We've got a drone rental firm asking for a four-rotor cargo aircraft that folds, about 200 a year. Their customers fly parcels of up to 5 kg to building sites and farms, and they treat rented kit badly: hard landings, drizzle, dust, quick folding with cold hands. It has to be 1,050 mm from motor to motor across the diagonal, because that's the class their landing pads are marked for. Folded, it must stand in a van bay 650 x 650 mm and 600 mm high, with nothing taken off that could get lost.

With the full 5 kg it should hover for 25 minutes and land with a fifth of the charge left, drawing no more than 2,250 W. Their chargers are for 44.4 V packs. For gusts I want lift of at least 1.8 times the loaded weight. Ready to fly without a parcel, aim for 10 kg, so that one person can lift it. A parcel 280 mm wide and 200 mm high must fit under it on the ground, with 12 V, 5 A and a CAN line for a release hook. The 5 kg includes a camera of up to 0.3 kg at the front. It must take a loaded landing on one skid at 2.5 g, and drizzle mustn't get into the electronics in the body. The firm's mechanic should be able to change a propeller or an arm with hex keys.

Build cost should stay under 6,000 euros with the battery. We're a small metalworking shop: we don't make carbon plate, and there's no money for large injection moulds. Assembly is two people at a bench, so I don't want any drilling or fitting there.

# The design

**What the brief turns into**

The target masses give 15 kg at take-off. My parts add up to about 11.5 kg without a parcel, so I size everything for 16.5 kg, or 162 N.

- Hover: 162 / 4 = 40.5 N a rotor.
- Landing on one skid: 2.5 x 162 = 405 N, or 202 N for each of two legs.
- Energy: 2,250 W for 25 minutes is 938 Wh. With a fifth left over, the pack must hold 1,172 Wh.

**1. Large, slow propellers**

The 1,050 mm diagonal puts neighbouring rotors 742 mm apart. A 24 inch propeller (610 mm) leaves 132 mm between tips. Its ideal hover power is 4 x 40.5 N x 7.5 m/s = 1,220 W; at an assumed 54% overall efficiency that is 2,250 W. An 18 inch propeller needs a third more power and would fly only about 19 minutes. A 28 inch one leaves 31 mm between tips, too little for arms that flex.

The 12-cell pack is 44.4 V x 27 Ah = 1,199 Wh and weighs 4.5 kg.

**2. A motor without a gearbox**

A 150 rpm/V outrunner drives each propeller directly. I expect 3,840 rpm in hover and 5,600 at full throttle. Thrust rises with speed squared, to about 86 N. Torque rises from about 1.2 to 2.6 N m; the motor gives 3.7 N m at the controller's 58 A limit. Two 6800 bearings, 17 mm apart, carry the shaft.

**3. Arms that fold down, blades that fold in**

Arms folding sideways toward each other would collide: two hinges on one side are 375 mm apart, and each outer arm reaches 306 mm. Folded all the same way round they would fit, but lift would then pry at upright pins instead of closing the joints. Folded down 90 degrees, the arms hang beside the legs. Rigid propellers would still make the package nearly 900 mm wide at best. With blades turned inward it is about 560 x 560 mm, and 527 mm high to the top of the satellite receiver.

**4. A hinge that lift closes**

The 6 mm pin lies 18 mm below the tube's axis, so lift presses the upper faces together. At full thrust the pin pulls 86 x 260 / 39 = 573 N, under 5 MPa on two 10 mm bushes. The latch carries only the drooping arm: about 2 N m over 43.5 mm, or 46 N, and 115 N in a 2.5 g landing. A pin above the tube would make the latch carry the lift.

The latch is a sprung lever that drops behind a tooth. Once the arm is lifted, a thumb opens it with about 6 N at first and 14 N at the end, and a set screw takes up play. The sockets and lever are 7075.

**5. Arm tubes and decks**

The arms are bought carbon tubes, 30 mm with a 1 mm wall. At the root clamp, 86 N x 410 mm / 639 mm3 = 55 MPa. The clamp turns this bending into about 930 N of push and pull in two decks, 38 mm apart between their middles.

Carbon decks would be lighter, but we would have to buy them in. The cost aim and our own machines decide for 7075 sheet. The lower deck is 2.5 mm, pocketed to a closed 0.8 mm skin against spray; the upper is a 1.5 mm truss. I estimate a local peak of 350 MPa beside a leg socket at 2.6 g. That rules out 6061, which yields near 270.

**6. Battery below the body, parcel below the battery**

The pack is 96 mm high, while the decks are only 36 mm apart. A cage underneath keeps the body low and lets the pack slide out backward by its handle. Two rails guide it, foam presses on it and a buckled strap holds it.

The cage stands on two cross bars, whose four M4 threads take the parcel gear. Their underside is 228 mm above ground, where the legs leave 309 mm between them.

**7. Two legs to a skid**

Where it enters its socket, a 20 x 1 mm carbon leg sees 202 N x 109 mm / 270 mm3 = 82 MPa, even if the cross bar takes none of the bending. A single leg to a skid would see twice that. Foam sleeves give 8 mm before a metal tee meets the ground.

**8. Blade roots**

A 40 g blade with its mass 130 mm out pulls about 1.8 kN at 5,600 rpm. A steel sleeve let into the hub and an upper plate takes it, so the M5 screw only clamps. The blades are glass-filled nylon, moulded round brass bushes.

**9. Leads and weather**

Each arm's power and signal leads run inside its tubes, with slack for the fold. The four controllers draw at most 4 x 58 = 232 A, plus the payload, against a 250 A fuse and plugs. The battery's leads are 12 mm2.

A rubber gasket laps the seam of shell and canopy by 10 mm. Collars seal the arms and grommets the leads. The hinges are open, so water could still creep in along a tube: a slit rubber bung, 8 mm thick, closes each inner tube round its leads, between the body and the slack for the fold. The battery's plugs are exposed in the cage, so they have rubber seals round nose and leads. The camera hangs on four silicone dampers and swings at about 21 Hz, against 54 to 64 Hz from the hovering rotors.

**Making it, at 200 a year**

- Pods, clamps, hubs, collars and cross bars: milled 6061, with inside corners that suit a cutter. Hinge sockets are slit last, so that the bores stay round.
- Shafts, mast and skid tees: turned, the tees then milled.
- Lower deck: routed. Upper deck and module shelf: cut by laser.
- Cage plates: 2 mm phenolic laminate, routed with dust extraction. It is cheap, and we can cut it ourselves.
- Shell and canopy: ASA, vacuum formed over raised tools with 3 degrees of draft. An injection mould this large is ruled out.
- Blades: 1,600 a year in two hands justify small injection moulds.
- Rails, runners and nose caps: PA12, sintered without tools.
- Gasket, arm collars and tube bungs: EPDM, pressed in simple moulds. The bungs are then slit.
- Tubes: bought cut and jig-drilled, so nothing is drilled at the bench.
- Also bought: motor parts, controllers, battery, plugs, bearings, dampers and screws.

**Assembly**

1. Fit the lower deck in the shell, then leg sockets, posts, gasket, power board and root clamps.
2. Build the motors, pods and hinges. Clamp and rivet each arm on a flat fixture, and slide the mast's foot onto the rear right one. Press a bung into each inner tube, round the leads.
3. Push each arm to its shoulder. Set the lock screw, draw the pinch screws to 0.6 N m and plug it in.
4. Close the upper deck; fit the flight controller on its damping balls.
5. Fit legs and skids, then the cage with its front module, then the mast.
6. Close the canopy, screw on the balanced propellers, slide in the battery.

**Service**

- Propeller: four M3 screws, reached past the upper plate's waist.
- Arm: take off the canopy and lift the controller tray. Unplug the arm through the hatch and at the controller, loosen three screws, and draw it out. The mast comes away with the rear right arm, once its lead is unplugged; its foot then slides off the tube.

**Check against the brief**

- 1,050 mm diagonal: met.
- Folded bay: met, about 560 x 560 x 527 mm, with nothing removed.
- Quick folding with cold hands: missed, as a dropped arm can trap fingers. The latches are still to be tested: each needs up to about 14 N from a thumb, with the other hand lifting the arm.
- 5 kg, camera included, and 1.8 times lift: to be tested; estimated 4 x 86 / 162 = 2.1.
- 25 minutes, a fifth left: to be tested; the estimate only just meets it.
- 2,250 W: missed by the estimate, and to be tested. The rotors alone take all of it; flight controller, receivers and video link add 2.5 + 1 + 0.5 + 6 = 10 W before any camera. The frame must lose at least 50 g for that. Each 100 g added below costs 1.5 x 0.1 / 16.5 x 2,250 = 20 W, so the frame must shed as much. Whether it can lose a parachute's weight and still take the landing on one skid must be worked out first.
- 44.4 V: met.
- 10 kg: missed, about 11.5 kg. Metal decks and milled pods are part of the price. Held to 15 kg at take-off, it carries 3.5 kg. Will the firm accept 11.5 kg, or a smaller pack and shorter flights?
- Parcel room: met, 228 mm high and 309 mm wide at the bars. Over a 200 mm parcel that leaves 28 mm for the release hook, or 20 mm with the foam crushed. A taller hook must reach up between the bars or needs longer legs, so its height must be settled first.
- 12 V and CAN: met. 5 A: met. The regulator also feeds the video link (6 W, 0.5 A) and the camera, so a 5 A one would leave less than 4.5 A for the hook. The 8 A one leaves 8 - 5 - 0.5 = 2.5 A, or 30 W, for the camera.
- Camera of 0.3 kg: mount provided; damping to be tested.
- 2.5 g on one skid: to be tested. The lower deck is the weak spot.
- Drizzle: to be tested. The body's seam and lead holes are sealed, and so are the inner tubes and the battery's plugs.
- Dust: not shown. The motors draw air through their vents, so their 6800 bearings must be ordered with seals, then tried in dust.
- Hex-key service: met.
- No drilling at assembly: met. No fitting: still open, as each propeller is balanced by hand. Whether blades sorted by weight can spare us that has to be worked out.
- 6,000 euros: not costed; parts and bench hours must be priced before release. Bought tubes, metal decks, phenolic plates and formed covers serve it.

Weak points: the fold has no buffer, so an arm must be lowered by hand. Dropped, it can trap fingers, so each hinge needs a one-way damper, sized for the arm's 2 N m. Its place beside the 6 mm pin, and a drive that turns it with the arm, have to be worked out. Only friction holds stowed blades, so rough transport is missed: it needs a separate holder, tied on so that it can't get lost. The blades pass 52 mm above the arm's axis, so a holder tied to the arm could be drawn into them in flight. Its grip, and a tie out of the propellers' reach, have to be worked out. With four rotors, losing one motor loses the aircraft. Over a building site it needs a parachute whose own trigger also stops the rotors; its weight and opening height have to be worked out and tested, and below that height people must keep clear.

**Not yet fit to fly over people**

The model that follows has no hinge dampers, blade holders or parachute yet, nor the lighter frame that must make up for their weight and the electronics' 10 W. All of these hold up its release.

design.py (build123d, millimetres) builds the pieces and their assembly, and ends with product, the parts list, where each made piece names the folder of its shop programs. Its other words: bodies: what moves as one, the first standing still; joins: how the copies of a body hold; joints: a tree, each at 0 in the pose drawn; stops: copies that meet at the end of a range; springs: their two ends; cables: drawn only; order: each copy with the way it comes from, and how far; show: about six seconds of the product at work; carries: the load of its use; yearly: how many are made in a year; spec: the ratings, loads, sizes and flows of such a product; drives: what moves each axis; tools: tool points with their payload; balances: it walks, flies, swims or balances. Part 1 of 4:

FILE: design.py
"""Folding cargo quadcopter: 1050 mm wheelbase, 24 inch folding propellers, 5 kg payload."""
import functools
import math

from build123d import *


# ---- Layout
ROTOR_R = 525                       # centre to each rotor axis
ARM_Z = 401                         # height of the arm axes
ARM_ANGLES = (315, 45, 135, 225)    # front right, rear right, rear left, front left
HINGE_R = 270                       # centre to the butting faces of a hinge
TUBE_D, TUBE_WALL, TUBE_L = 30, 1, 200
CLAMP_PLAY = 0.06                   # of a tube in its clamp, before the screws are drawn
SEAT_D = TUBE_D + CLAMP_PLAY
SLIT = 1.2
CLEAR = {2.5: 2.9, 3: 3.4, 4: 4.3, 5: 5.3}  # clearance holes
PITCH = {2.5: 0.45, 3: 0.5, 4: 0.7, 5: 0.8, 6: 1}
RIVET_D, RIVET_HOLE = 3.2, 3.3

# ---- Centre body
BODY_HALF_L, BODY_HALF_W, BODY_DIAG = 125, 119, 124     # the octagon at the seam
BODY_CORNER, SKIN, DRAFT = 10, 1.4, 3
SEAM_Z, SEAM_GAP = 411.5, 0.3
DECK_T, UPPER_T = 2.5, 1.5                              # of the lower and the upper deck
DECK_GAP, DECK_INSET = 36, 5
DECK_TOP = ARM_Z - DECK_GAP / 2
DECK_Z = DECK_TOP - DECK_T
UPPER_Z = DECK_TOP + DECK_GAP
UPPER_TOP = UPPER_Z + UPPER_T
DECK_SKIN, POCKET_R = 0.8, 3.2                          # the floor and the corners of the lower deck's pockets
DECK_POCKETS = [  # of one quarter; the deck keeps its full thickness round the leg sockets and from them to the arms' clamps
    [(1.5, 88), (1.5, 114), (26, 114), (26, 62), (11, 62), (11, 88)],
    [(29, 64), (29, 114), (47, 114), (51, 105), (51, 81), (34, 64)],
    [(1.5, 1.5), (1.5, 48), (27, 48), (45, 30), (45, 23), (22, 23), (22, 1.5)],
    [(62, 1.5), (62, 28), (74, 34), (97, 28), (97, 1.5)],
]
DECK_WINDOWS = [[(36, 68), (52, 82), (52, 110), (6, 110)], [(68, 37), (82, 51), (105, 51), (96, 6)]]    # of a quarter of the upper deck
DECK_GABLES = [[(-20, 60), (20, 60), (0, 96)], [(60, -22), (88, 0), (60, 22)]]                          # of its half
HATCH, CLAMP_WINDOW, CLAMP_WINDOW_R = (92, 92, 26), (34, 19, 5), 87     # over the arms' plugs; under and over each clamp
SHELL_H, SHELL_LIP = SEAM_Z - DECK_Z + SKIN, 8
SHOULDER_H, SHOULDER_LEAN = 23, 29
CANOPY_ROWS = [  # y, ridge x, ridge z, crown z, flank foot x, flank foot z, rim z
    (-130, 47, 32.5, 31, 62, 27, 22),
    (-100, 51, 44, 40, 70, 30, 23),
    (-66, 56, 63, 46, 76, 37, 24),
    (-20, 60, 66, 54, 81, 46, 34),
    (40, 64, 64, 58.5, 85, 49, 35),
    (85, 59, 52, 48, 78, 38, 25),
    (130, 47, 32.5, 31, 62, 27, 22),
]
RIDGE_HALF = 3
SCOOPS = [  # in each flank of the canopy: the floor's middle, its slopes along x and y, and its outline
    ((90, -10, 38.5), (-0.2, 0.1), [(1, -26), (7, -17), (7, 5), (-2, 30), (-3, 5), (-2, -18)]),
    ((89, -51, 35.7), (-0.25, 0.2), [(-4, -3), (5, 0.5), (0.5, 2.5)]),
]
CHIN = [(-3, 43, -0.1), (-SHELL_H - 0.5, 38, 1.2)]      # the sunk panel in the shell's front: height, half width and depth at its top and foot
GROMMET_D, GROMMET_HOLE, GROMMET_IN = 35, 34.5, 3
GASKET_FOOT, GASKET_TOP, GASKET_IN = -4, 10, 2.7                                # from the seam; its inner face from the outside
GASKET_BEAD, GASKET_LEAD = (1.5, 0.5), (7, 0.5)                                 # height and squeeze; foot and tip of the lead-in
ROOT_CLAMP_R, ROOT_CLAMP_W, ROOT_CLAMP_T, ROOT_WEB_T = (63, 112), 34, 7, 1.5
ROOT_BOLT_Y, ROOT_TAP, ROOT_SHOULDER = 13, 6.5, (26, 1.5)                       # the shoulder's bore and thickness
ROOT_PINCH_Y, ROOT_EAR, DRIVER_HOLE = 20.5, (-11, 9), 4                         # foot and top of the pinch ears
LOCK_BOSS, LOCK_HOLE = (7, 3.5), 3.05                                           # a screw's tip stands in a hole of the arm
POST_T, POST_END, POST_DIAG_Y, POST_SIDE_Y, POST_TAP = 6, 15, 28, 18, 7
SHELL_SCREW_Z, CANOPY_SCREW_Z = 388.5, 415.5
POST_NOSES = (SHELL_SCREW_Z - DECK_TOP, CANOPY_SCREW_Z - DECK_TOP)
BOARD, BOARD_T, BOARD_HOLE, BOARD_LIFT = 88, 2, 39, 8
BOARD_Z = DECK_TOP + BOARD_LIFT
PLUG_R, XT60, XT60_NOSE, XT60_PITCH, XT60_HOLE = 26, (8, 16, 16), 8, 7.2, 4.5   # each half, and how far they overlap
PLUG_Z = BOARD_Z + BOARD_T + XT60[2] - XT60_NOSE
BUNG, BUNG_SQUEEZE = (67, 75), 0.4                                              # its ends, from the centre: it lies beyond the lock screw's tip
BUNG_BORES = [(3.4, XT60_PITCH / 2, 5.5), (3.4, -XT60_PITCH / 2, 5.5), (3, 0, 7.5)]     # an arm's leads: size, y and z
FEED_X, FEED_Y, FEED_D, FEED_HOLE, FEED_SLOT = 36, 8, 7.2, 6.4, (34, 18)        # the battery's leads
BRANCH_Y, AVIONICS_X, SIGNAL_X, SIGNAL_Y = 3, 2, 14, -76                        # the thin leads
BUNDLE_D, THIN_LEAD_SPOTS = 4.4, [(FEED_X, 0), (0, SIGNAL_Y)]                   # where they pass the lower deck
PLATE_T, DAMPER_D, DAMPER_H = 2, 9, 12
DAMPER_NECK, LIP_T, TETHER_PLAY = 5, 1, 2                                       # the play lies over the safety screw's nut
BALL_D, BALL_NECK, BALL_H, TRAY_R = 12, 6, 12, 53
TRAY_SPOTS = [(TRAY_R, 0), (0, TRAY_R), (-TRAY_R, 0), (0, -TRAY_R)]
TRAY_Z = UPPER_TOP + BALL_H
TRAY_TOP = TRAY_Z + PLATE_T
CONTROLLER, CONTROLLER_PORTS, RADIO, RADIO_Y = (46, 76, 16), (13, 26), (44, 26, 10), 82
AERIAL_WAY, LEAD_HOLE = (34, 398), 14       # x and z of the aerial lead in the rear wall; a thin lead's plug passes such a hole

# ---- Arm hinge (origin on the tube axis in the butting face, x outward)
BARREL_D, BAND_D, CABLE_BORE, CABLE_CHAMFER = 33.6, 35, 20, 1
INNER_END, INNER_BAND, INNER_STOP, INNER_RIVET, INNER_PINCH = -40, -26.5, -13, -21, (-33.5,)
OUTER_END, OUTER_BAND, OUTER_STOP, OUTER_RIVET, OUTER_PINCH = 55, 35, 6, 29, (25.5, 48.5)
FLANGE_T, FLANGE_HALF, FLANGE_TOP = 10, 21, 21
PIN_X, PIN_Z, PIN_D, KNUCKLE_R, FORK_HALF = -5, -18, 6, 6, 11
KEEL_REACH, KEEL_END, ANVIL_HALF, ANVIL_RELIEF = 11, 18, 14, 3.2        # the fold stop: the keel reaches so far from the pin
ANVIL_X, ANVIL_Z, FORK_BACK = PIN_X - KEEL_REACH, PIN_Z + PIN_X, PIN_X - KNUCKLE_R - 0.5
SEAM_LINE, BAND_HOLE, OIL_HOLE = (9, 1.1, 13.5), (-35, 3, 2), 2.5       # height, width and floor of the barrel's seam; x, z and size of the band's hole
BUSH_D, BUSH_L, SIDE_PLAY = 8, 10, 0.1
BOSS_D, BOSS_Z, PINCH_Z, PINCH_SEAT = 12, -23.5, -19.8, 3.5
SAW_R, SAW_Z, SAW_START = 16, -30, 24                   # the slitting saw's run-out
LUG_X, LUG_Z, LUG_R, LUG_HALF = 10.5, 34.5, 10.5, 5
LEVER_X, LEVER_Z, LEVER_HALF, LEVER_TOP, LEVER_TIP, LEVER_PIN_D = 16, 25, 10, 29.5, 52, 3
TOOTH_X, TOOTH_Z, LATCH_PLAY, LATCH_BAR = -5.5, 26.5, 0.3, 4.8
ADJUSTER_Z, ADJUSTER_L, ADJUSTER_PLAY = 25.5, 5, 0.05   # a set screw takes up the latch's play
HINGE_CLIP, LEVER_CLIP = (5, 11, 0.7), (2.3, 6, 0.6)    # DIN 6799: groove, outside, thickness
SPRING_X, SPRING_Z, SPRING_L, SPRING_D, SPRING_WIRE = 33, 16.5, 14, 7.5, 0.9
PAD_END, PAD_TOP, LEVER_DIMPLE = 38.5, 19.5, (27, 28, 2.5)
FOLD, LEVER_SWING = 90, 18.5
INNER_TUBE_R = HINGE_R + INNER_STOP - TUBE_L
OUTER_TUBE_R = HINGE_R + OUTER_STOP

# ---- Motor pod (origin on the rotor axis at the arm's height, x outward)
POD_D, POD_TOP, POD_FOOT, POD_WALL, POD_RIM = 70, 13.5, -6.5, 2.5, 2
NECK_END, NECK_STEP, NECK_HALF, NECK_HIGH, NECK_SIDE, NECK_FLAT = -93, -47, 21, 17.5, 9, 9
POD_STOP = OUTER_TUBE_R + TUBE_L - ROTOR_R
CAP_SCREWS = [(x, y) for x in (-88, -81) for y in (-17.8, 17.8)]
CAP_GAP, CAP_SEAT, CAP_RIVET, CAP_HOLE, CAP_REBATE = 0.4, 6, -60, -86, 16.5
NECK_RECESS, NECK_SEAM, SEAM_ENDS = 4, (1, 0.3), (-46, -32)                     # width and depth of the seam in each flank
NECK_POCKETS = [(11.5, 9, 15, 8.5), (10, 18, 0, -7)]                            # length, width, y and roof of each, underneath
COVER_D, COVER_T, COVER_FOOT, RIB_T, RIB_PITCH = 67, 1.5, -15.5, 1.5, 5.7
COVER_SCREWS = [(x * 4 * RIB_PITCH, y * 19) for x in (-1, 1) for y in (-1, 1)]
TONGUE_X, TONGUE_HALF, TONGUE_FOOT, NOSE_SCREW, NOSE_TAP = 37, 17.5, -13.5, (33, -10), 6
NOSE_X, NOSE_HALF = 46, 20
LENS_Z, LENS_T, LENS_HALF = -11.5, 6, 14
LAMP, LAMP_T, LAMP_Z, LAMP_LEAD = (28, 15), 1.6, -5.5, (1.4, POD_FOOT + 2.5)
ESC, ESC_CORNER, ESC_SCREWS, ESC_TAP = (34, 34, 12), 8, [(0, -9), (0, 9)], 5.5
ESC_LUG, PHASE_SOCKETS = (-13, -5, -28.5), [(-20.3, -3), (-22.9, 1.8), (-25.5, -3)]     # from x, to x and y; y and z of each socket
BULLET_PIN, BULLET_SLEEVE = (3.5, 6), (4.5, 10)
PHASE_Y, PHASE_D, FLANGE_H = 26.5, 8.5, 1.5                                     # the last bullet needs 7.8 beside two leads; the motor's flange's height
PHASE_CLEAR = 9.2                                                               # the pod holds the bush; the motor's flange clears it over the play of its screws
PHASE_BUSH_L = POD_WALL + FLANGE_H
POD_CABLE_D, POD_CABLE_Z, POD_BUSH_L = 18, 3.5, 16                              # an XT60 plug passes before the split bush goes in

# ---- Motor: outrunner, stator 62 x 18, 24 slots, 28 poles
PILOT_D, PILOT_H, POST_D, POST_TOP, MOTOR_PCD = 22, 1.5, 40, 39, 32
STACK_D, STACK_Z, STACK_H, SLOTS, POLES, COIL_END = 62, 21, 18, 24, 28, 2.5
BELL_D, BELL_BORE, BELL_FOOT, BELL_TOP, MOTOR_TOP, AIR_GAP = 70, 67, 17.5, 42, 49, 0.5
SHAFT_D, SHAFT_BORE, SHAFT_HEAD, SHAFT_TAP = 10, 6.5, 13, 10
BEARING_D, BEARING_W, INNER_RING_D = 19, 5, 12.9        # 6800
LOW_BEARING_Z, HIGH_BEARING_Z = POD_TOP - PILOT_H, POST_TOP - BEARING_W
SPACER_L = HIGH_BEARING_Z - LOW_BEARING_Z - BEARING_W
END_WASHER = (6.4, 12, 1.6)
POST_POCKET = (14.75, 38, 6.5, 24)                      # radius, sweep, width, depth
CAP_DIMPLE = (26, 2.5, 0.6)                             # radius, size, depth
VENTS, VENT_Z, VENT_H, VENT_CUTTER, VENT_PATH, VENT_SWEEP = 12, (43, 45.3), 1.5, 12, 37, 8

# ---- Propeller, 24 x 8 inch
PIVOT_Y, HUB_FOOT, HUB_PLATE, HUB_TOP, HUB_END_D, HUB_FOOT_D = 23, 56.5, 58, 60, 21, 13
HUB_SCREWS = [(x, y) for x in (-9.5, 9.5) for y in (-4, 4)]
ROOT_T, ROOT_R, ROOT_DRAFT, WASHER_T, WAVE_T = 8, 12, 1, 0.5, 0.5
ROOT_RECESS, ROOT_POCKET = (20, 15, 13, 2), (17, 5, 0.5)    # station, length, width, floor; station, size, floor
ROOT_CORES, ROOT_CORE_W = [(12, -6.8, 14), (10.5, 0, 5), (12, 6.8, 14)], 3   # station, y and length of each slot underneath
PIVOT_D, PIVOT_SEAT, EYE_D, EYE_PLAY = 8, 2.5, 12, 0.03     # the sleeve, and the bush in the blade's eye
BLADE_Z = HUB_TOP + WASHER_T + ROOT_T / 2
HUB_PLATE_Z = HUB_TOP + 2 * WASHER_T + ROOT_T + WAVE_T
HUB_PLATE_T, HUB_WAIST, PIVOT_WASHER = 4, 12, (5.3, 10, 1)
PIVOT_L = HUB_PLATE_Z + HUB_PLATE_T / 2 - HUB_TOP + PIVOT_SEAT
TOWER_HALF, TOE_IN, EDGE_T = 13, 3, 0.8
BLADE_ROWS = [  # station, leading edge, trailing edge, pitch angle, thickness, rise
    (12, 11.5, -11.5, 0, 8, 0),
    (20, 11.8, -12.8, 3, 7, 0),
    (32, 13.5, -19.5, 12, 5.3, 0),
    (47, 17, -32, 17, 4.3, 0.2),
    (65, 19, -39, 18, 4.1, 0.6),
    (92, 19, -37, 16, 3.9, 1.3),
    (130, 17, -31, 12.5, 3.5, 2.5),
    (180, 14, -23, 9.5, 2.9, 4.2),
    (230, 11, -16, 7.5, 2.2, 6),
    (262, 8, -11, 6.5, 1.7, 7.2),
    (276, 4.5, -8.5, 6, 1.4, 7.7),
    (282, 0, -6, 6, 1.2, 8),
]

# ---- Landing gear
SKID_X, SKID_D, SKID_L, SLEEVE_D, SLEEVE_BORE, SLEEVE_L = 240, 18, 492, 44, 17.4, 156
SKID_Z = SLEEVE_D / 2
LEG_Y, LEG_D, LEG_L, SPLAY, FITTING_D = 50, 20, 357, 20, 25
LEG_FOOT, TEE_BOLT, TEE_RIVET, TEE_TOP = 10, 16, 30, 36                         # along the leg, from the skid
TEE_END, TEE_CHAMFER, TEE_SEAT, TEE_SPOT = -12, 5, 11.3, 10                     # the foam gives 8 before a tee meets the ground
SIN, COS, TAN = (f(math.radians(SPLAY)) for f in (math.sin, math.cos, math.tan))
LEG_TOP = (DECK_Z - SKID_Z) / COS
LEG_TOP_X = SKID_X - LEG_TOP * SIN
SOCKET_SCREWS = [(u, y) for u in (-7, -21) for y in (-7, 7)]
SOCKET_HEAD, SOCKET_BAND, SOCKET_END, SOCKET_PINCH, SOCKET_TAP = -16, -38, -62, -33, 6.5
SKIRT_D, SKIRT_STEP, SOCKET_RIVET, SOCKET_CORE = 23, (22.2, 9), -32, 12         # the rivet is on the inner side
EAR_X, EAR_HALF, EAR_SCREW = 18, 5, 14.4
COLLAR_Z, COLLAR_HALF, COLLAR_SCREWS, COLLAR_TAP = 256, 13, (-20, -28), 8
COLLAR_X = SKID_X - (COLLAR_Z - SKID_Z) * TAN
BAR_TOP, BAR_W, BAR_HALF, BAR_T, RAIL_HALF, RAIL_T, PAYLOAD_X = 245, 16, 141, 10, 110, 17, 100
BAR_DIMPLE, BAR_MARK_X = (137, 2.5, 1.5), 104                                   # x, size, depth; x of those on top

# ---- Battery cage and front module
CAGE_HALF_W, CAGE_HALF_L, CAGE_TOP, FRONT_FOOT, STRUT, STRUT_TAP = 90, 106, 355.5, 235.5, 8, 7.5
FLOOR_TOP = BAR_TOP + PLATE_T
ROOF_Z = CAGE_TOP - PLATE_T
STRUT_X, STRUT_Y = CAGE_HALF_W - STRUT / 2, CAGE_HALF_L - STRUT / 2
FRONT_SCREW_Z, SIDE_SCREW_Z, SILL_SCREW_X = (259, 287.5, 316), (272, 335), (-52.5, -17.5, 17.5, 52.5)
SILL_Z = BAR_TOP - STRUT / 2
VENT_X, VENT_ROWS, VENT_SLOT = (-60, -32.5, 0, 32.5, 60), (271, 322.5), (33, 9.5)
SIDE_WINDOWS = [(58, 44, -62, 323), (54, 28, 2, 315), (26, 44, 60, 323)]        # between the units' screws: width, height, y and z
FRONT_LINE, FRONT_HOLE, CLIP_SCREW, CLIP_X = (79, 248, 348, 1, 0.3), 77, (-61, 348), -55     # each line's x, ends, width and depth
SILL_LINE, LOW_HOLES = (48, 245), [(11, 250), (61, 246)]                        # half the line's length, and its height
BATTERY, BATTERY_PAD = (158, 206, 96), (140, 10, 8)
SLIDE_T, SLIDE_IN, SLIDE_LIP, SLIDE_PLAY = 2, 68, 9, 0.5
RUNNER, RUNNER_X, RUNNER_TIP = (166, 12, 2.5), 70, (3, 4.5)                     # underside and top of its tips
BATTERY_Y, BATTERY_Z = BATTERY_PAD[1] - CAGE_HALF_L + BATTERY[1] / 2, FLOOR_TOP + SLIDE_T
BATTERY_BACK = BATTERY_Y + BATTERY[1] / 2
HANDLE, HANDLE_Z = (76, 26, 12), 322
STRAP_Z, STRAP_W, STRAP_T, BUCKLE = FRONT_SCREW_Z[1], 25, 1.5, (56, 9, 31)
SHELF_HALF, SHELF_FRONT, SHELF_BACK, PILLAR_H = 50, -171, -66, 30
SHELF_BOLTS = [(x, y) for x in (-43, 43) for y in (-73, -96)]
PILLARS = [(x, y) for x in (-43, 43) for y in (-158, -118)]
MID_TOP = CAGE_TOP - PILLAR_H
MID_Z = MID_TOP - PLATE_T
MOUNT_SPOTS = [(-22, -167), (22, -167), (-32, -134), (32, -134)]
MOUNT_Z = MID_Z - DAMPER_H - PLATE_T
SHOE, SHOE_Y, SHOE_SCREW_X, SHOE_TAP, SHOE_NOTCH = (64, 22, 8), -161, 10, 7, 5.5
LINK, LINK_Y = (44, 42, 21), -140
POWER_MODULE, POWER_MODULE_AT = (20, 64, 36), (-CAGE_HALF_W - PLATE_T - 10, 56, 317)
POWER_PLUG, POWER_PLUG_IN, BATTERY_PLUG_X = (16, 32, 20), 8, -58
CONTACT_D, CONTACT_PITCH = 10, 16                                                       # of the power plugs
REGULATOR, REGULATOR_AT = (12, 50, 30), (CAGE_HALF_W + PLATE_T + 6, 0, 340)
MODULE_HOLES, REGULATOR_HOLES, UNIT_TAP = [(y, z) for y in (-16, 24) for z in (-8, 8)], [(-18, 0), (18, 0)], 5    # y and z from each unit's middle
XT30, XT30_IN = (5, 16, 10), 3
PLUG_GRIP = 0.05
OUTLET, OUTLET_Y, OUTLET_SCREW, LEAD_NOTCH = (22, 30, 9), 18, 11, (14, 12)

# ---- Aerial mast, clamped to the rear right arm
MAST_R, MAST_Y, MAST_FOOT, MAST_D, MAST_NECK_D = 166, 27.5, 2, 20, 16
MAST_STEP, MAST_L, MAST_SPIGOT, FOOT_L, FOOT_TOP = 70, 96, (12, 8), 24, 18
MAST_WAY = 8
AERIAL_LEAD, MAST_TIE_Z = 4, 448
AERIAL_D, AERIAL_H = 66, 28

UP, DOWN = (0, 0, 1), (0, 0, -1)
ON_BASE = (Align.CENTER, Align.CENTER, Align.MIN)
UNDER = (Align.CENTER, Align.CENTER, Align.MAX)
SIDES = (1, -1)


# ---- Features that many pieces share

def aim(point, way):
    """A place whose z points along way: where a screw's head or a hole's mouth lies."""
    return Plane(point, z_dir=way).location


def block(xs, ys, zs, mode=Mode.ADD):
    with Locations(tuple(sum(v) / 2 for v in (xs, ys, zs))):
        Box(*(abs(v[1] - v[0]) for v in (xs, ys, zs)), mode=mode)


def barrel(d, x0, x1, mode=Mode.ADD):
    with Locations(aim((min(x0, x1), 0, 0), (1, 0, 0))):
        Cylinder(d / 2, abs(x1 - x0), align=ON_BASE, mode=mode)


def disc(d, z0, z1, mode=Mode.ADD):
    with Locations((0, 0, z0)):
        Cylinder(d / 2, z1 - z0, align=ON_BASE, mode=mode)


def holes(d, depth, points, way=UP):
    with Locations(*[aim(p, way) for p in points]):
        Cylinder(d / 2, depth, align=UNDER, mode=Mode.SUBTRACT)


def tapped(d, depth, points, way=UP):
    """Blind threads, with the core hole running on under them."""
    holes(d, depth, points, way)
    holes(d - PITCH[d], depth + 2 * PITCH[d], points, way)


def at_height(points, z):
    return [(x, y, z) for x, y in points]


def outline(points, plane=Plane.XY, rounds=None):
    """A sketch of a polygon; a third number rounds that corner, rounds all the others."""
    with BuildSketch(plane) as sketch:
        with BuildLine():
            Polyline([p[:2] for p in points], close=True)
        make_face()
        for p in points:
            if radius := p[2] if len(p) > 2 else rounds:
                fillet(sketch.vertices().sort_by_distance((*p[:2], 0))[0], radius)
    return sketch.sketch


def both_sides(half):
    """A polygon from its right half."""
    return half + [(-p[0], *p[1:]) for p in reversed(half)]


def quarters(polygons):
    """Those polygons, mirrored about both axes."""
    return [[(s * x, t * y) for x, y in points][::s * t] for points in polygons for s in SIDES for t in SIDES]


def turned(points):
    revolve(outline(points, Plane.XZ), Axis.Z)


def slots(length, width, points, plane=Plane.XY, turn=0):
    with BuildSketch(plane) as sketch:
        with Locations(*points):
            SlotOverall(length, width, rotation=turn)
    return sketch.sketch


def pads(length, width, radius, points, plane=Plane.XY):
    with BuildSketch(plane) as sketch:
        with Locations(*points):
            RectangleRounded(length, width, radius)
    return sketch.sketch


def polar(r, angle, across=0):
    c, s = math.cos(math.radians(angle)), math.sin(math.radians(angle))
    return (r * c - across * s, r * s + across * c)


def leaning(u, w):
    """Level and plumb distances, as x and z of a fitting that leans with its leg."""
    return (u * COS + w * SIN, w * COS - u * SIN)


# ---- Centre body

def octagon(inset, z=0.0):
    length, width, reach = BODY_HALF_L - inset, BODY_HALF_W - inset, (BODY_DIAG - inset) * math.sqrt(2)
    half = [(reach - length, -length), (width, width - reach), (width, reach - width), (reach - length, length)]
    return outline(both_sides(half), Plane.XY.offset(z), BODY_CORNER)


def wall_inset(z):
    """How far the outside of shell and canopy has leant in from the seam."""
    return abs(z - SEAM_Z) * math.tan(math.radians(DRAFT))


POST_FRAMES = [(BODY_DIAG, a, s * POST_DIAG_Y) for a, s in zip(ARM_ANGLES, (-1, 1, -1, 1))] + [(BODY_HALF_W, a, s * POST_SIDE_Y) for a in (0, 180) for s in SIDES]
POST_SPOTS = [polar(r - POST_END, a, t) for r, a, t in POST_FRAMES]
ROOT_BOLTS = [polar(r, a, s * ROOT_BOLT_Y) for a in ARM_ANGLES for r in ROOT_CLAMP_R for s in SIDES]
ROOT_PINCHES = [polar(r, a, ROOT_PINCH_Y) for a in ARM_ANGLES for r in ROOT_CLAMP_R]
ROOT_LOCKS = [polar(ROOT_CLAMP_R[0], a) for a in ARM_ANGLES]
BOARD_SPOTS = [polar(BOARD_HOLE * math.sqrt(2), a) for a in (0, 90, 180, 270)]
LEG_SPOTS = [(s, t * LEG_Y) for s in SIDES for t in (-1, 1)]
SOCKET_SPOTS = [(s * (LEG_TOP_X + u), y + v) for s, y in LEG_SPOTS for u, v in SOCKET_SCREWS]


def wall_screws(frames, z):
    """Where the head lies and the outward way of each screw through shell or canopy."""
    return [((*polar(r - wall_inset(z) + 0.42, a, t), z), (*polar(1, a), 0)) for r, a, t in frames]


SHELL_SCREWS, CANOPY_SCREWS = wall_screws(POST_FRAMES[:4], SHELL_SCREW_Z), wall_screws(POST_FRAMES[4:], CANOPY_SCREW_Z)


def canopy_section(row, wall):
    y, ridge_x, ridge_z, crown_z, foot_x, foot_z, rim_z = row
    drop, side, crest = 1.05 * wall, BODY_HALF_W + 6, (ridge_x - RIDGE_HALF + 0.33 * wall, ridge_x + RIDGE_HALF - (0.72 + abs(y) / 270) * wall)
    top, foot = ridge_z - 1.13 * wall, (foot_x - 0.35 * wall, foot_z - drop)
    rise, fall = ridge_z - crown_z, 1.5 - 0.37 * wall
    with BuildSketch(Plane.XZ.offset(-y)) as section:
        with BuildLine():
            trough = [(crest[0], top), (0.7 * ridge_x + 0.3 * wall, crown_z + 0.25 * rise - drop), (0.35 * ridge_x, crown_z + 0.02 * rise - drop)]
            Spline(trough + [(-x, z) for x, z in reversed(trough)])
            for s in SIDES:
                Line((s * crest[0], top), (s * crest[1], top - fall))
                hollow = (0.58 * crest[1] + 0.42 * foot[0], 0.42 * (top - fall) + 0.58 * foot[1])
                ThreePointArc((s * crest[1], top - fall), (s * hollow[0], hollow[1]), (s * foot[0], foot[1]))
                Polyline((s * foot[0], foot[1]), (s * side, rim_z - drop), (s * side, -20), (0, -20))
        make_face()
    return section.sketch


@functools.cache
def canopy_body(wall=0.0, below=0.0):
    """The canopy as a solid, or with wall the room under it; below carries it on past the seam."""
    lean, draft = math.tan(math.radians(SHOULDER_LEAN)), math.tan(math.radians(DRAFT))
    knee, top = SHOULDER_H - 0.28 * wall, 70
    with BuildPart() as body:
        loft([octagon(wall - below * draft, -below), octagon(wall + knee * draft, knee), octagon(wall + knee * draft + (top - knee) * lean, top)], ruled=True)
        loft([canopy_section(row, wall) for row in CANOPY_ROWS], ruled=True, mode=Mode.INTERSECT)
        for s in SIDES:
            for (x, y, z), (dx, dy), points in SCOOPS:
                plane = Plane((s * x, y, z), (1, 0, s * dx), (-s * dx, -dy, 1)).offset(-wall)
                floor = offset(outline([(s * u, v) for u, v in points][::s]), 1 + 0.36 * wall, mode=Mode.PRIVATE)
                mouth = offset(floor, 9, mode=Mode.PRIVATE).moved(Pos(0, 0, 9))
                loft([plane.location * floor, plane.location * mouth], ruled=True, mode=Mode.SUBTRACT)
    return body.part


def wall_openings(screws):
    for a in ARM_ANGLES:
        holes(GROMMET_HOLE, 12, [(*polar(BODY_DIAG + 4, a), ARM_Z - SEAM_Z)], (*polar(1, a), 0))
    for (x, y, z), way in screws:
        holes(CLEAR[3], 4, [(x, y, z - SEAM_Z)], way)


def make_canopy():
    with BuildPart() as canopy:
        add(canopy_body())
        add(canopy_body(SKIN, 5), mode=Mode.SUBTRACT)
        split(bisect_by=Plane.XY.offset(SEAM_GAP))
        wall_openings(CANOPY_SCREWS)
    return canopy.part


@functools.cache
def shell_body(wall=0.0, above=0.0):
    depth, draft = SHELL_H - wall, math.tan(math.radians(DRAFT))
    with BuildPart() as body:
        loft([octagon(wall + depth * draft, -depth), octagon(wall - above * draft, above)], ruled=True)
        fillet(body.edges().group_by(Axis.Z)[0], SKIN + 1 - wall)
        floors = [(half, wall + sunk - z * draft - BODY_HALF_L, z) for z, half, sunk in CHIN]
        loft([outline(both_sides([(x + 16, y - 4), (x, y)]), Plane.XY.offset(z)) for x, y, z in floors], ruled=True, mode=Mode.SUBTRACT)
    return body.part


SOCKET_NOTCH = (LEG_TOP_X - 28, BODY_HALF_W + 12, FITTING_D + 1.5, SKIN + 0.6)  # from x, to x, wide, deep


def make_shell():
    x0, x1, wide, deep = SOCKET_NOTCH
    with BuildPart() as shell:
        add(shell_body())
        add(shell_body(SKIN, 5), mode=Mode.SUBTRACT)
        extrude(octagon(SHELL_LIP, -SHELL_H), 2 * SKIN, both=True, mode=Mode.SUBTRACT)
        for s, y in LEG_SPOTS:
            block((s * x0, s * x1), (y - wide / 2, y + wide / 2), (-SHELL_H - 1, deep - SHELL_H), Mode.SUBTRACT)
        wall_openings(SHELL_SCREWS)
        holes(LEAD_HOLE, 6, [(AERIAL_WAY[0], BODY_HALF_L + 1, AERIAL_WAY[1] - SEAM_Z)], (0, 1, 0))
    return shell.part


def clamp_windows(z):
    with BuildSketch(Plane.XY.offset(z)) as windows:
        with PolarLocations(CLAMP_WINDOW_R, len(ARM_ANGLES), ARM_ANGLES[1]):
            RectangleRounded(*CLAMP_WINDOW)
    return windows.sketch


def make_lower_deck():
    """Closed against spray from below. A landing on one skid at 2.6 g bends it to 350 MPa beside a leg socket."""
    with BuildPart() as deck:
        extrude(octagon(DECK_INSET), DECK_T)
        for pocket in [clamp_windows(DECK_SKIN), *[outline(points, Plane.XY.offset(DECK_SKIN), POCKET_R) for points in quarters(DECK_POCKETS)]]:
            extrude(pocket, DECK_T, dir=UP, mode=Mode.SUBTRACT)
        holes(CLEAR[3], DECK_T, at_height(ROOT_BOLTS + POST_SPOTS + BOARD_SPOTS + SOCKET_SPOTS, DECK_T))
        extrude(pads(*FEED_SLOT[::-1], POCKET_R, [(-FEED_X, 0)]), DECK_T, mode=Mode.SUBTRACT)  # passes the battery leads' plug
        holes(LEAD_HOLE, DECK_T, at_height(THIN_LEAD_SPOTS, DECK_T))
    return deck.part


def make_upper_deck():
    """A truss between the arms' clamps, with a hatch over their plugs."""
    windows = quarters(DECK_WINDOWS) + [[(s * x, s * y) for x, y in points] for points in DECK_GABLES for s in SIDES]
    with BuildPart() as deck:
        extrude(octagon(DECK_INSET), UPPER_T)
        for window in [pads(*HATCH, [(0, 0)]), clamp_windows(0), *[outline(points, rounds=4) for points in windows]]:
            extrude(window, UPPER_T, dir=UP, mode=Mode.SUBTRACT)
        holes(CLEAR[3], UPPER_T, at_height(ROOT_BOLTS + POST_SPOTS, UPPER_T))
        holes(DRIVER_HOLE, UPPER_T, at_height(ROOT_PINCHES, UPPER_T))
        holes(LOCK_BOSS[0] + 0.2, UPPER_T, at_height(ROOT_LOCKS, UPPER_T))
        holes(BALL_NECK, UPPER_T, at_height(TRAY_SPOTS, UPPER_T))
    return deck.part


@functools.cache
def gasket_body():
    """What the gasket's outer face encloses: it follows the walls of shell and canopy, with a bead that presses on the canopy."""
    (bead, squeeze), (lead, tip) = GASKET_BEAD, GASKET_LEAD
    rows = [(z, SKIN + wall_inset(SEAM_Z + z) - proud) for z, proud in ((GASKET_FOOT, 0), (0, 0), (bead, squeeze), (2 * bead, 0), (lead, 0))]
    with BuildPart() as body:
        loft([octagon(inset, z) for z, inset in [*rows, (GASKET_TOP, GASKET_IN - tip)]], ruled=True)
    return body.part


def gasket_notches():
    """The canopy's screws pass above the bead."""
    return [Plane((x, y, z - SEAM_Z + GASKET_TOP / 2), (0, 1, 0), way).location * extrude(slots(GASKET_TOP + CLEAR[3], CLEAR[3], [(0, 0)], turn=90), -4, mode=Mode.PRIVATE)
            for (x, y, z), way in CANOPY_SCREWS]


def make_gasket():
    """Bonded in the shell's rim, it laps the seam by 10 all round and arches over the arms' collars"""
    notches = gasket_notches()
    with BuildPart() as gasket:
        add(gasket_body())
        extrude(octagon(GASKET_IN, GASKET_FOOT), GASKET_TOP - GASKET_FOOT, dir=UP, mode=Mode.SUBTRACT)
        wall_openings([])
        add(notches, mode=Mode.SUBTRACT)
    return gasket.part


def make_root_clamp():
    """Two slit rings round the arm; the web between them turns its bending into pull and push in the decks.

    The shoulder sets the arm's reach and the lock screw its roll. The pinch screws bear on metal only, and are reached through the upper deck.
    """
    (first, last), half, ring, high = ROOT_CLAMP_R, ROOT_CLAMP_W / 2, ROOT_CLAMP_T / 2, DECK_GAP / 2
    start, end, ear, web = INNER_TUBE_R - ROOT_SHOULDER[1], last + ring, ROOT_PINCH_Y + ring, ROOT_WEB_T - half
    plan = [(start, -half, 1), (end, -half, 1), (end, ear), (last - ring, ear), (last - ring, web, 3.2), (first + ring, web, 3.2), (first + ring, ear), (start, ear)]
    with BuildPart() as clamp:
        extrude(outline(plan, rounds=1.5), high, both=True)
        for ends in ((-high, ROOT_EAR[0]), (ROOT_EAR[1], high)):
            block((start, end), (half, ear), ends, Mode.SUBTRACT)
        with Locations((first, 0, high)):
            Cylinder(LOCK_BOSS[0] / 2, LOCK_BOSS[1], align=ON_BASE)
        barrel(SEAT_D, INNER_TUBE_R, end, Mode.SUBTRACT)
        barrel(ROOT_SHOULDER[0], start, INNER_TUBE_R, Mode.SUBTRACT)
        with Locations(aim((end, 0, 0), (-1, 0, 0))):
            Cone(SEAT_D / 2 + 0.4, SEAT_D / 2, 0.4, align=ON_BASE, mode=Mode.SUBTRACT)
        block((start, end), (0, ear), (-SLIT / 2, SLIT / 2), Mode.SUBTRACT)
        for s, way in zip(SIDES, (UP, DOWN)):
            tapped(3, ROOT_TAP, [(r, t * ROOT_BOLT_Y, s * high) for r in ROOT_CLAMP_R for t in SIDES], way)
        holes(CLEAR[3], ROOT_EAR[1], [(r, ROOT_PINCH_Y, ROOT_EAR[1]) for r in ROOT_CLAMP_R])
        holes(3, -ROOT_EAR[0], [(r, ROOT_PINCH_Y, 0) for r in ROOT_CLAMP_R])
        holes(3, high / 2, [(first, 0, high + LOCK_BOSS[1])])
    return clamp.part


def make_deck_post():
    """Spaces the decks; its two noses take the screws of shell and canopy, and the upper one backs the gasket."""
    def face(z):
        return (POST_END - SKIN - wall_inset(DECK_TOP + z) - 0.05, z)
    (low, high), back = POST_NOSES, POST_END - GASKET_IN
    profile = [(-3.5, 0), face(0), face(low + 4), (3.5, low + 4, 3.5), (3.5, high - 3.5, 3.5), (back, high - 3.5), (back, DECK_GAP), (-3.5, DECK_GAP)]
    with BuildPart() as post:
        extrude(outline(profile, Plane.XZ), POST_T / 2, both=True)
        tapped(3, POST_TAP, [(0, 0, DECK_GAP)])
        tapped(3, POST_TAP, [(0, 0, 0)], DOWN)
        tapped(3, POST_TAP + 1, [(POST_END - SKIN, 0, z) for z in POST_NOSES], (1, 0, 0))
    return post.part


def make_root_collar():
    """Rubber: closes the shell round the arm. Origin on the shell's face, z outward, y up."""
    foot = SEAM_Z - SHELL_H - ARM_Z + 0.5
    with BuildPart() as collar:
        with BuildSketch() as arch:
            with BuildLine():
                Polyline((21, 0), (21, foot), (-21, foot), (-21, 0))
                ThreePointArc((-21, 0), (0, 21), (21, 0))
            make_face()
            fillet(arch.vertices().group_by(Axis.Y)[0], 2)
        extrude(amount=2.5)
        disc(37, 0, 8)
        fillet(collar.edges().group_by(Axis.Z)[-1], 1.5)
        disc(GROMMET_D, -GROMMET_IN, 0)
        disc(TUBE_D - 0.7, -GROMMET_IN, 8, Mode.SUBTRACT)
    return collar.part


def make_tube_bung():
    """Rubber: keeps water that enters at the hinge out of the body. Origin on the arm's axis at the centre, x outward.

    Slit from its rim to each bore, it goes round the leads once their plugs have passed.
    """
    with BuildPart() as bung:
        barrel(TUBE_D - 2 * TUBE_WALL + BUNG_SQUEEZE, *BUNG)
        for d, y, z in BUNG_BORES:
            holes(d, BUNG[1] - BUNG[0], [(BUNG[1], y, z)], (1, 0, 0))
    return bung.part


def make_power_board():
    with BuildPart() as board:
        extrude(pads(BOARD, BOARD, 4, [(0, 0)]), BOARD_T)
        with GridLocations(2 * BOARD_HOLE, 2 * BOARD_HOLE, 2, 2):
            Hole(1.6)
        holes(XT60_HOLE, BOARD_T, at_height([polar(PLUG_R, a, s * XT60_PITCH / 2) for a in (0, 90, 180, 270) for s in SIDES], BOARD_T))
        holes(FEED_HOLE, BOARD_T, at_height([polar(-FEED_X, -45, s * FEED_Y) for s in SIDES], BOARD_T))  # the battery's leads
    return board.part


def make_controller_tray():
    x, y, arm, end = CONTROLLER[0] / 2, CONTROLLER[1] / 2 - 6, BALL_D / 2, TRAY_R + BALL_D / 2
    half = [(arm, -end), (arm, -y - 12), (x, -y), (x, -2 * arm), (end, -arm)]
    with BuildPart() as tray:
        extrude(outline(both_sides(half + [(u, -v) for u, v in reversed(half)]), rounds=4), PLATE_T)
        extrude(pads(x, 2 * y - 16, 8, [(0, 0)]), PLATE_T, mode=Mode.SUBTRACT)
        holes(BALL_NECK, PLATE_T, at_height(TRAY_SPOTS, PLATE_T))
    return tray.part


# ---- Arms

def tube(d, length):
    """Stock carbon tube. It comes cut to length, drilled and washed: all of a tube's holes are made at one clamping in a bushed jig, from one end."""
    disc(d, 0, length)
    disc(d - 2 * TUBE_WALL, 0, length, Mode.SUBTRACT)


INNER_TUBE_HOLES = [(TUBE_L + INNER_RIVET - INNER_STOP, (0, s)) for s in SIDES]
OUTER_TUBE_HOLES = [(OUTER_RIVET - OUTER_STOP, (0, s)) for s in SIDES] + [(TUBE_L + CAP_RIVET - POD_STOP, (-1, 0))]


def arm_tube(rivets, locks=()):
    with BuildPart() as arm:
        tube(TUBE_D, TUBE_L)
        for z, (x, y) in rivets:
            holes(RIVET_HOLE, 4, [(x * TUBE_D / 2, y * TUBE_D / 2, z)], (x, y, 0))
        for z in locks:
            holes(LOCK_HOLE, 4, [(-TUBE_D / 2, 0, z)], (-1, 0, 0))
    return arm.part


def make_inner_tube():
    return arm_tube(INNER_TUBE_HOLES, [ROOT_CLAMP_R[0] - INNER_TUBE_R])


def make_outer_tube():
    return arm_tube(OUTER_TUBE_HOLES)


def tube_socket(end, stop, rivet, pinches):
    """Bore, cable way, slit, pinch screws and rivet holes of either hinge socket."""
    way = math.copysign(1, end)
    with Locations(*[(x, 0, BOSS_Z) for x in pinches]):
        Cylinder(BOSS_D / 2, 10, align=ON_BASE)
    barrel(SEAT_D, stop, end, Mode.SUBTRACT)
    barrel(CABLE_BORE, 0, stop, Mode.SUBTRACT)
    with Locations(aim((0, 0, 0), (way, 0, 0))):  # the leads bend over this edge when the arm folds
        Cone(CABLE_BORE / 2 + CABLE_CHAMFER, CABLE_BORE / 2, CABLE_CHAMFER, align=ON_BASE, mode=Mode.SUBTRACT)
    with Locations(aim((end, 0, 0), (-way, 0, 0))):
        Cone(SEAT_D / 2 + 0.4, SEAT_D / 2, 0.4, align=ON_BASE, mode=Mode.SUBTRACT)
    run = abs(end) + SAW_R
    extrude(slots(run + 2 * SAW_R, 2 * SAW_R, [(way * (SAW_START + run / 2), SAW_Z)], Plane.XZ), SLIT / 2, both=True, mode=Mode.SUBTRACT)
    holes(6, BOSS_D / 2 - PINCH_SEAT, [(x, BOSS_D / 2, PINCH_Z) for x in pinches], (0, 1, 0))
    holes(CLEAR[3], BOSS_D / 2, [(x, BOSS_D / 2, PINCH_Z) for x in pinches], (0, 1, 0))
    holes(3, BOSS_D / 2, [(x, -BOSS_D / 2, PINCH_Z) for x in pinches], (0, -1, 0))
    for s in SIDES:
        holes(RIVET_HOLE, 4, [(rivet, s * BARREL_D / 2, 0)], (0, s, 0))

def make_inner_socket():
    foot, (seam_z, seam_w, seam_floor) = PIN_Z - KNUCKLE_R, SEAM_LINE
    with BuildPart() as socket:
        extrude(outline(both_sides([(FLANGE_HALF, foot), (FLANGE_HALF, 13), (LEVER_HALF + 2, FLANGE_TOP)]), Plane.YZ), -FLANGE_T)
        fillet(socket.edges().filter_by(Axis.Y).group_by(Axis.Z)[0].sort_by(Axis.X)[-1], 2.5)
        barrel(BARREL_D, INNER_END, -FLANGE_T)
        barrel(BAND_D, INNER_END, INNER_BAND)
        barrel(BAND_D, ANVIL_X, -FLANGE_T)
        extrude(outline(both_sides([(ANVIL_HALF, ANVIL_Z), (BAND_D / 2, 0)]), Plane.YZ.offset(ANVIL_X)), -FLANGE_T - ANVIL_X, dir=(1, 0, 0))  # the folded arm's keel lies on this
        block((-FLANGE_T - ANVIL_RELIEF, -FLANGE_T), (-BAND_D, BAND_D), (ANVIL_Z, ANVIL_Z + 2), Mode.SUBTRACT)
        tooth = [(TOOTH_X, FLANGE_TOP), (TOOTH_X, TOOTH_Z), (TOOTH_X + 1.5, TOOTH_Z), (0, FLANGE_TOP + 0.5), (0, FLANGE_TOP)]
        extrude(outline(tooth, Plane.XZ), 3.5, both=True)  # its ramp lifts the lever as the arm comes up
        block((FORK_BACK, 0), (-FORK_HALF, FORK_HALF), (foot, PIN_Z + KNUCKLE_R + 0.5), Mode.SUBTRACT)
        for s in SIDES:
            extrude(slots(18, 4.5, [(-FLANGE_T / 2, -1.5)], Plane.XZ.offset(s * FLANGE_HALF), 90), 2.5, both=True, mode=Mode.SUBTRACT)
            extrude(slots(ANVIL_X - INNER_BAND - 1, seam_w, [((ANVIL_X + INNER_BAND) / 2, seam_z)], Plane.XZ.offset(-s * seam_floor)), 3, dir=(0, s, 0), mode=Mode.SUBTRACT)
            holes(BAND_HOLE[2], 5, [(BAND_HOLE[0], s * BAND_D / 2, BAND_HOLE[1])], (0, s, 0))
        holes(OIL_HOLE, -PIN_X, [(0, s * (FORK_HALF + FLANGE_HALF) / 2, PIN_Z) for s in SIDES], (1, 0, 0))
        holes(PIN_D, 2 * FLANGE_HALF, [(PIN_X, FLANGE_HALF, PIN_Z)], (0, 1, 0))
        tube_socket(INNER_END, INNER_STOP, INNER_RIVET, INNER_PINCH)
    return socket.part


def make_outer_socket():
    foot, crown, toe = PIN_Z - KNUCKLE_R, PIN_Z + KNUCKLE_R, PIN_Z - KEEL_REACH
    keel = [(PIN_X, foot), (0, foot, 1.6), (0, toe), (3.5, toe), (KEEL_END, crown), (PIN_X, crown)]
    with BuildPart() as socket:
        barrel(BARREL_D, 0, OUTER_END)
        barrel(BAND_D, OUTER_BAND, OUTER_END)
        extrude(outline(keel, Plane.XZ), FORK_HALF - SIDE_PLAY, both=True)      # meets the anvil when folded
        with Locations(aim((PIN_X, 0, PIN_Z), (0, 1, 0))):
            Cylinder(KNUCKLE_R, 2 * (FORK_HALF - SIDE_PLAY))
        block((0, 5), (-LEVER_HALF, LEVER_HALF), (12, FLANGE_TOP))              # the shut lever lies on this
        with BuildSketch(Plane.XZ):
            with BuildLine():
                Polyline((0, LUG_Z), (0, 14), (PAD_END, 14), (PAD_END, PAD_TOP), (2 * LUG_R, PAD_TOP), (2 * LUG_R, LUG_Z))
                ThreePointArc((2 * LUG_R, LUG_Z), (LUG_X, LUG_Z + LUG_R), (0, LUG_Z))
            make_face()
        extrude(amount=LUG_HALF, both=True)
        holes(13, 1.5, [(LUG_X, LUG_HALF, LUG_Z)], (0, 1, 0))
        holes(3, 2 * LUG_HALF, [(LUG_X, LUG_HALF, LUG_Z)], (0, 1, 0))
        holes(LEVER_PIN_D, 2 * LUG_HALF, [(LEVER_X, LUG_HALF, LEVER_Z)], (0, 1, 0))
        holes(SPRING_D + 0.5, PAD_TOP - SPRING_Z, [(SPRING_X, 0, PAD_TOP)])
        holes(BUSH_D, 2 * FORK_HALF, [(PIN_X, FORK_HALF, PIN_Z)], (0, 1, 0))
        tube_socket(OUTER_END, OUTER_STOP, OUTER_RIVET, OUTER_PINCH)
    return socket.part


LEVER_NOSE = TOOTH_X - LATCH_PLAY - LATCH_BAR


def make_latch_lever():
    """A frame round the lug: its cross bar drops behind the tooth, and a thumb on the tail lifts it.

    The tooth bears above the lever's pin, so the arm's weight draws the latch shut.
    """
    bar = TOOTH_X - LATCH_PLAY
    side = [(LEVER_NOSE, FLANGE_TOP + 2), (LEVER_NOSE + 2, FLANGE_TOP), (20, FLANGE_TOP, 4), (39, 31.5, 6), (LEVER_TIP, 33.5, 1),
            (LEVER_TIP, 37, 1), (37, 35, 6), (23, LEVER_TOP, 8), (LEVER_NOSE, LEVER_TOP, 1.5)]
    end = 2 * LUG_R + 2.5
    with BuildPart() as lever:
        extrude(outline(side, Plane.XZ), LEVER_HALF, both=True)
        extrude(pads(end - bar, 2 * LUG_HALF + 0.4, 1.6, [((end + bar) / 2, 0)], Plane.XY.offset(FLANGE_TOP)), 20, mode=Mode.SUBTRACT)
        extrude(slots(12, 4.5, [(43, 0)], Plane.XY.offset(FLANGE_TOP), 90), 20, mode=Mode.SUBTRACT)
        holes(SPRING_D + 1, 10, [(SPRING_X, 0, SPRING_Z + SPRING_L - 10)], DOWN)
        holes(LEVER_PIN_D, 2 * LEVER_HALF, [(LEVER_X, LEVER_HALF, LEVER_Z)], (0, 1, 0))
        for s in SIDES:
            holes(LEVER_DIMPLE[2], 1.5, [(LEVER_DIMPLE[0], s * LEVER_HALF, LEVER_DIMPLE[1])], (0, s, 0))
        holes(3, LATCH_BAR, [(LEVER_NOSE, 0, ADJUSTER_Z)], (-1, 0, 0))
    return lever.part


LEVER_GRIP, HINGE_GRIP = 2 * LEVER_HALF + 0.15, 2 * FLANGE_HALF + 0.15  # from under a pin's head to its clip


def pin_profile(d, grip, clip):
    """A headed pin, with a groove for its DIN 6799 clip."""
    r, head, floor, flank = (d - 0.04) / 2, d / 2 + 1.25, clip[0] / 2, -grip - clip[2] - 0.05
    return [(0, 1.2), (head - 0.45, 1.2), (head, 0.75), (head, 0), (r, 0), (r, -grip), (floor, -grip), (floor, flank), (r, flank), (r, flank - 1.1), (r - 0.3, flank - 1.4), (0, flank - 1.4)]


LEVER_PIN, HINGE_PIN = pin_profile(LEVER_PIN_D, LEVER_GRIP, LEVER_CLIP), pin_profile(PIN_D, HINGE_GRIP, HINGE_CLIP)


def make_lever_pin():
    with BuildPart() as pin:
        turned(LEVER_PIN)
    return pin.part


def make_hinge_pin():
    with BuildPart() as pin:
        turned(HINGE_PIN)
    return pin.part


def make_latch_spring():
    with BuildPart() as spring:
        disc(SPRING_D, 0, SPRING_L)
        disc(SPRING_D - 2 * SPRING_WIRE, 0, SPRING_L, Mode.SUBTRACT)
    return spring.part


# ---- Motor pods

def neck_section(x, top, foot):
    """The faceted section of the pod's neck, between two heights."""
    half = [(NECK_FLAT, -NECK_HIGH), (NECK_HALF, -NECK_SIDE), (NECK_HALF, NECK_SIDE), (NECK_FLAT, NECK_HIGH)]
    with BuildSketch(Plane.YZ.offset(x)) as section:
        Polygon(*both_sides(half), align=None)
        with Locations((0, (top + foot) / 2)):
            Rectangle(4 * NECK_HALF, top - foot, mode=Mode.INTERSECT)
    return section.sketch


MOTOR_SCREWS = [polar(MOTOR_PCD / 2, a) for a in (45, 135, 225, 315)]


def make_pod():
    roof, seat = POD_TOP - POD_WALL, -CAP_GAP / 2
    with BuildPart() as pod:
        extrude(neck_section(NECK_END, seat, -NECK_HIGH), NECK_STEP - NECK_END)
        extrude(neck_section(NECK_STEP, POD_TOP, -NECK_HIGH), 22)
        disc(COVER_D + 0.6, -NECK_HIGH, POD_FOOT, Mode.SUBTRACT)
        disc(POD_D, POD_FOOT, POD_TOP)
        with BuildSketch(Plane.XY.offset(POD_FOOT)) as room:  # for the speed controller
            Circle(POD_D / 2 - POD_RIM)
            with Locations(*COVER_SCREWS):
                Circle(3.5, mode=Mode.SUBTRACT)
            fillet([v for v in room.vertices() if abs(v.Y) > 1 and abs(math.hypot(v.X, v.Y) - POD_D / 2 + POD_RIM) < 0.01], 3.2)
        extrude(amount=roof - POD_FOOT, mode=Mode.SUBTRACT)
        barrel(TUBE_D, NECK_END, POD_STOP, Mode.SUBTRACT)
        block((POD_STOP - 1, POD_STOP), (-TUBE_D / 2, TUBE_D / 2), (seat, 1), Mode.SUBTRACT)
        holes(POD_CABLE_D, POD_BUSH_L + 3, [(POD_STOP, 0, POD_CABLE_Z)], (-1, 0, 0))
        for s in SIDES:
            extrude(pads(26, 7, 2.2, [(-63, -4.7)], Plane.XZ.offset(s * NECK_HALF)), NECK_RECESS, both=True, mode=Mode.SUBTRACT)
            extrude(slots(SEAM_ENDS[1] - SEAM_ENDS[0] + NECK_SEAM[0], NECK_SEAM[0], [(sum(SEAM_ENDS) / 2, POD_FOOT)], Plane.XZ.offset(s * NECK_HALF)), NECK_SEAM[1], both=True, mode=Mode.SUBTRACT)
        for long, wide, y, top in NECK_POCKETS:
            extrude(pads(long, wide, POCKET_R, [(NECK_STEP + 1.5 + long / 2, v) for v in {y, -y}], Plane.XY.offset(top)), -POD_D, mode=Mode.SUBTRACT)
        block((POD_D / 2 - 6, POD_D / 2), (-3.5, 3.5), (POD_FOOT, POD_FOOT + 5), Mode.SUBTRACT)  # the lamp's lead
        holes(PILOT_D, POD_WALL, [(0, 0, POD_TOP)])
        holes(CLEAR[4], POD_WALL, at_height(MOTOR_SCREWS, POD_TOP))
        holes(PHASE_D, POD_WALL, [(0, PHASE_Y, POD_TOP)])
        tapped(3, 8, at_height(COVER_SCREWS, POD_FOOT), DOWN)
        tapped(2.5, 7, at_height(CAP_SCREWS, seat))
    return pod.part


def make_pod_cap():
    with BuildPart() as cap:
        extrude(neck_section(NECK_END, NECK_HIGH, CAP_GAP / 2), NECK_STEP - 0.2 - NECK_END)
        barrel(TUBE_D, NECK_END, NECK_STEP, Mode.SUBTRACT)
        extrude(slots(15, 5, [(x, y + math.copysign(5, y)) for x, y in CAP_SCREWS], Plane.XY.offset(CAP_SEAT), 90), NECK_HIGH, mode=Mode.SUBTRACT)
        for s in SIDES:
            block((CAP_SCREWS[-1][0], NECK_STEP), (s * CAP_REBATE, s * NECK_HALF), (CAP_SEAT, NECK_HIGH), Mode.SUBTRACT)
        holes(CLEAR[2.5], CAP_SEAT, at_height(CAP_SCREWS, CAP_SEAT))
        holes(RIVET_HOLE, 4, [(x, 0, NECK_HIGH) for x in (CAP_RIVET, CAP_HOLE)])
    return cap.part


def make_pod_cover():
    """The speed controller's heat sink."""
    under = POD_FOOT - COVER_T
    with BuildPart() as cover:
        disc(COVER_D, COVER_FOOT, POD_FOOT)
        block((-POD_D, -5 * RIB_PITCH - RIB_T / 2), (-POD_D, POD_D), (COVER_FOOT, under), Mode.SUBTRACT)  # behind the last rib, open to the rim
        for i in range(-5, 5):
            block((i * RIB_PITCH + RIB_T / 2, (i + 1) * RIB_PITCH - RIB_T / 2), (-POD_D, POD_D), (COVER_FOOT, under), Mode.SUBTRACT)
        for x, y in COVER_SCREWS:
            block((x - RIB_T, x + RIB_T), (y - math.copysign(4.5, y), 2 * y), (COVER_FOOT, under), Mode.SUBTRACT)
        for x, y in ESC_SCREWS:
            block((x - RIB_T, x + RIB_T), (y - 4.5, y + 4.5), (COVER_FOOT, under), Mode.SUBTRACT)
        first = 5 * RIB_PITCH - RIB_T / 2
        block((first, POD_D), (-POD_D, POD_D), (COVER_FOOT, POD_FOOT), Mode.SUBTRACT)
        extrude(outline([(first, -TONGUE_HALF), (TONGUE_X, -TONGUE_HALF, 2), (TONGUE_X, TONGUE_HALF, 2), (first, TONGUE_HALF)], Plane.XY.offset(TONGUE_FOOT)), POD_FOOT - TONGUE_FOOT, dir=UP)
        holes(CLEAR[3], COVER_T, at_height(COVER_SCREWS + ESC_SCREWS, POD_FOOT))
        for s in SIDES:
            tapped(2.5, NOSE_TAP, [(NOSE_SCREW[0], s * TONGUE_HALF, NOSE_SCREW[1])], (0, s, 0))
    return cover.part


def nose_plan(z, back=0.0, wall=0.0):
    """The nose seen from above, its front drawn back by so much."""
    half, front = NOSE_HALF - wall, NOSE_X - back - wall
    with BuildSketch(Plane.XY.offset(z)) as plan:
        with BuildLine():
            Polyline((front - 4.5, half), (20, half), (20, -half), (front - 4.5, -half))
            ThreePointArc((front - 4.5, -half), (front, 0), (front - 4.5, half))
        make_face()
        fillet(plan.vertices().group_by(Axis.X)[-1], 4 - wall)
    return plan.sketch


def make_nose_cap():
    with BuildPart() as nose:
        loft([nose_plan(COVER_FOOT, 2), nose_plan(LENS_Z - 0.5), nose_plan(5), nose_plan(POD_TOP - 1, 6)], ruled=True)
        extrude(nose_plan(TONGUE_FOOT - 0.2, wall=NOSE_HALF - TONGUE_HALF - 0.2), 18, mode=Mode.SUBTRACT)
        seam = LENS_Z + LENS_T + 0.1
        extrude(nose_plan(seam, wall=-1) - nose_plan(seam, wall=0.4), 0.6, mode=Mode.SUBTRACT)
        disc(POD_D + 0.4, POD_FOOT - 0.2, POD_TOP, Mode.SUBTRACT)
        block((0, 5 * RIB_PITCH), (-POD_D, POD_D), (COVER_FOOT, POD_TOP), Mode.SUBTRACT)
        block((TONGUE_X + 2, NOSE_X), (-LENS_HALF - 0.1, LENS_HALF + 0.1), (LENS_Z, LENS_Z + LENS_T + 0.1), Mode.SUBTRACT)
        holes(CLEAR[2.5], 2 * NOSE_HALF, [(NOSE_SCREW[0], NOSE_HALF, NOSE_SCREW[1])], (0, 1, 0))
    return nose.part


def make_lens():
    with BuildPart() as lens:
        with BuildSketch():
            with BuildLine():
                Polyline((NOSE_X - 1.8, LENS_HALF), (NOSE_X - 4.5, LENS_HALF), (NOSE_X - 4.5, -LENS_HALF), (NOSE_X - 1.8, -LENS_HALF))
                ThreePointArc((NOSE_X - 1.8, -LENS_HALF), (NOSE_X + 0.4, 0), (NOSE_X - 1.8, LENS_HALF))
            make_face()
        extrude(amount=LENS_T)
    return lens.part


def make_lamp_board():
    with BuildPart() as board:
        extrude(pads(*LAMP, 1, [(0, 0)]), LAMP_T)
    return board.part


# ---- Motors

def motor_base_profile():
    """A flange, a post for the stator, and two seats for 6800 bearings."""
    pilot, post, seat, low = PILOT_D / 2 - 0.02, POST_D / 2 - 0.02, BEARING_D / 2 - 0.005, LOW_BEARING_Z
    return [(seat + 0.3, low), (pilot - 0.3, low), (pilot, low + 0.3), (pilot, POD_TOP), (STACK_D / 2 + 1, POD_TOP), (STACK_D / 2 + 1, POD_TOP + FLANGE_H),
            (POST_D / 2 + 1.5, POD_TOP + FLANGE_H), (POST_D / 2 + 1.5, STACK_Z), (post, STACK_Z), (post, POST_TOP - 0.5), (post - 0.5, POST_TOP),
            (seat + 0.3, POST_TOP), (seat, POST_TOP - 0.3), (seat, HIGH_BEARING_Z), (seat - 1.5, HIGH_BEARING_Z),
            (seat - 1.5, low + BEARING_W), (seat, low + BEARING_W), (seat, low + 0.3)]
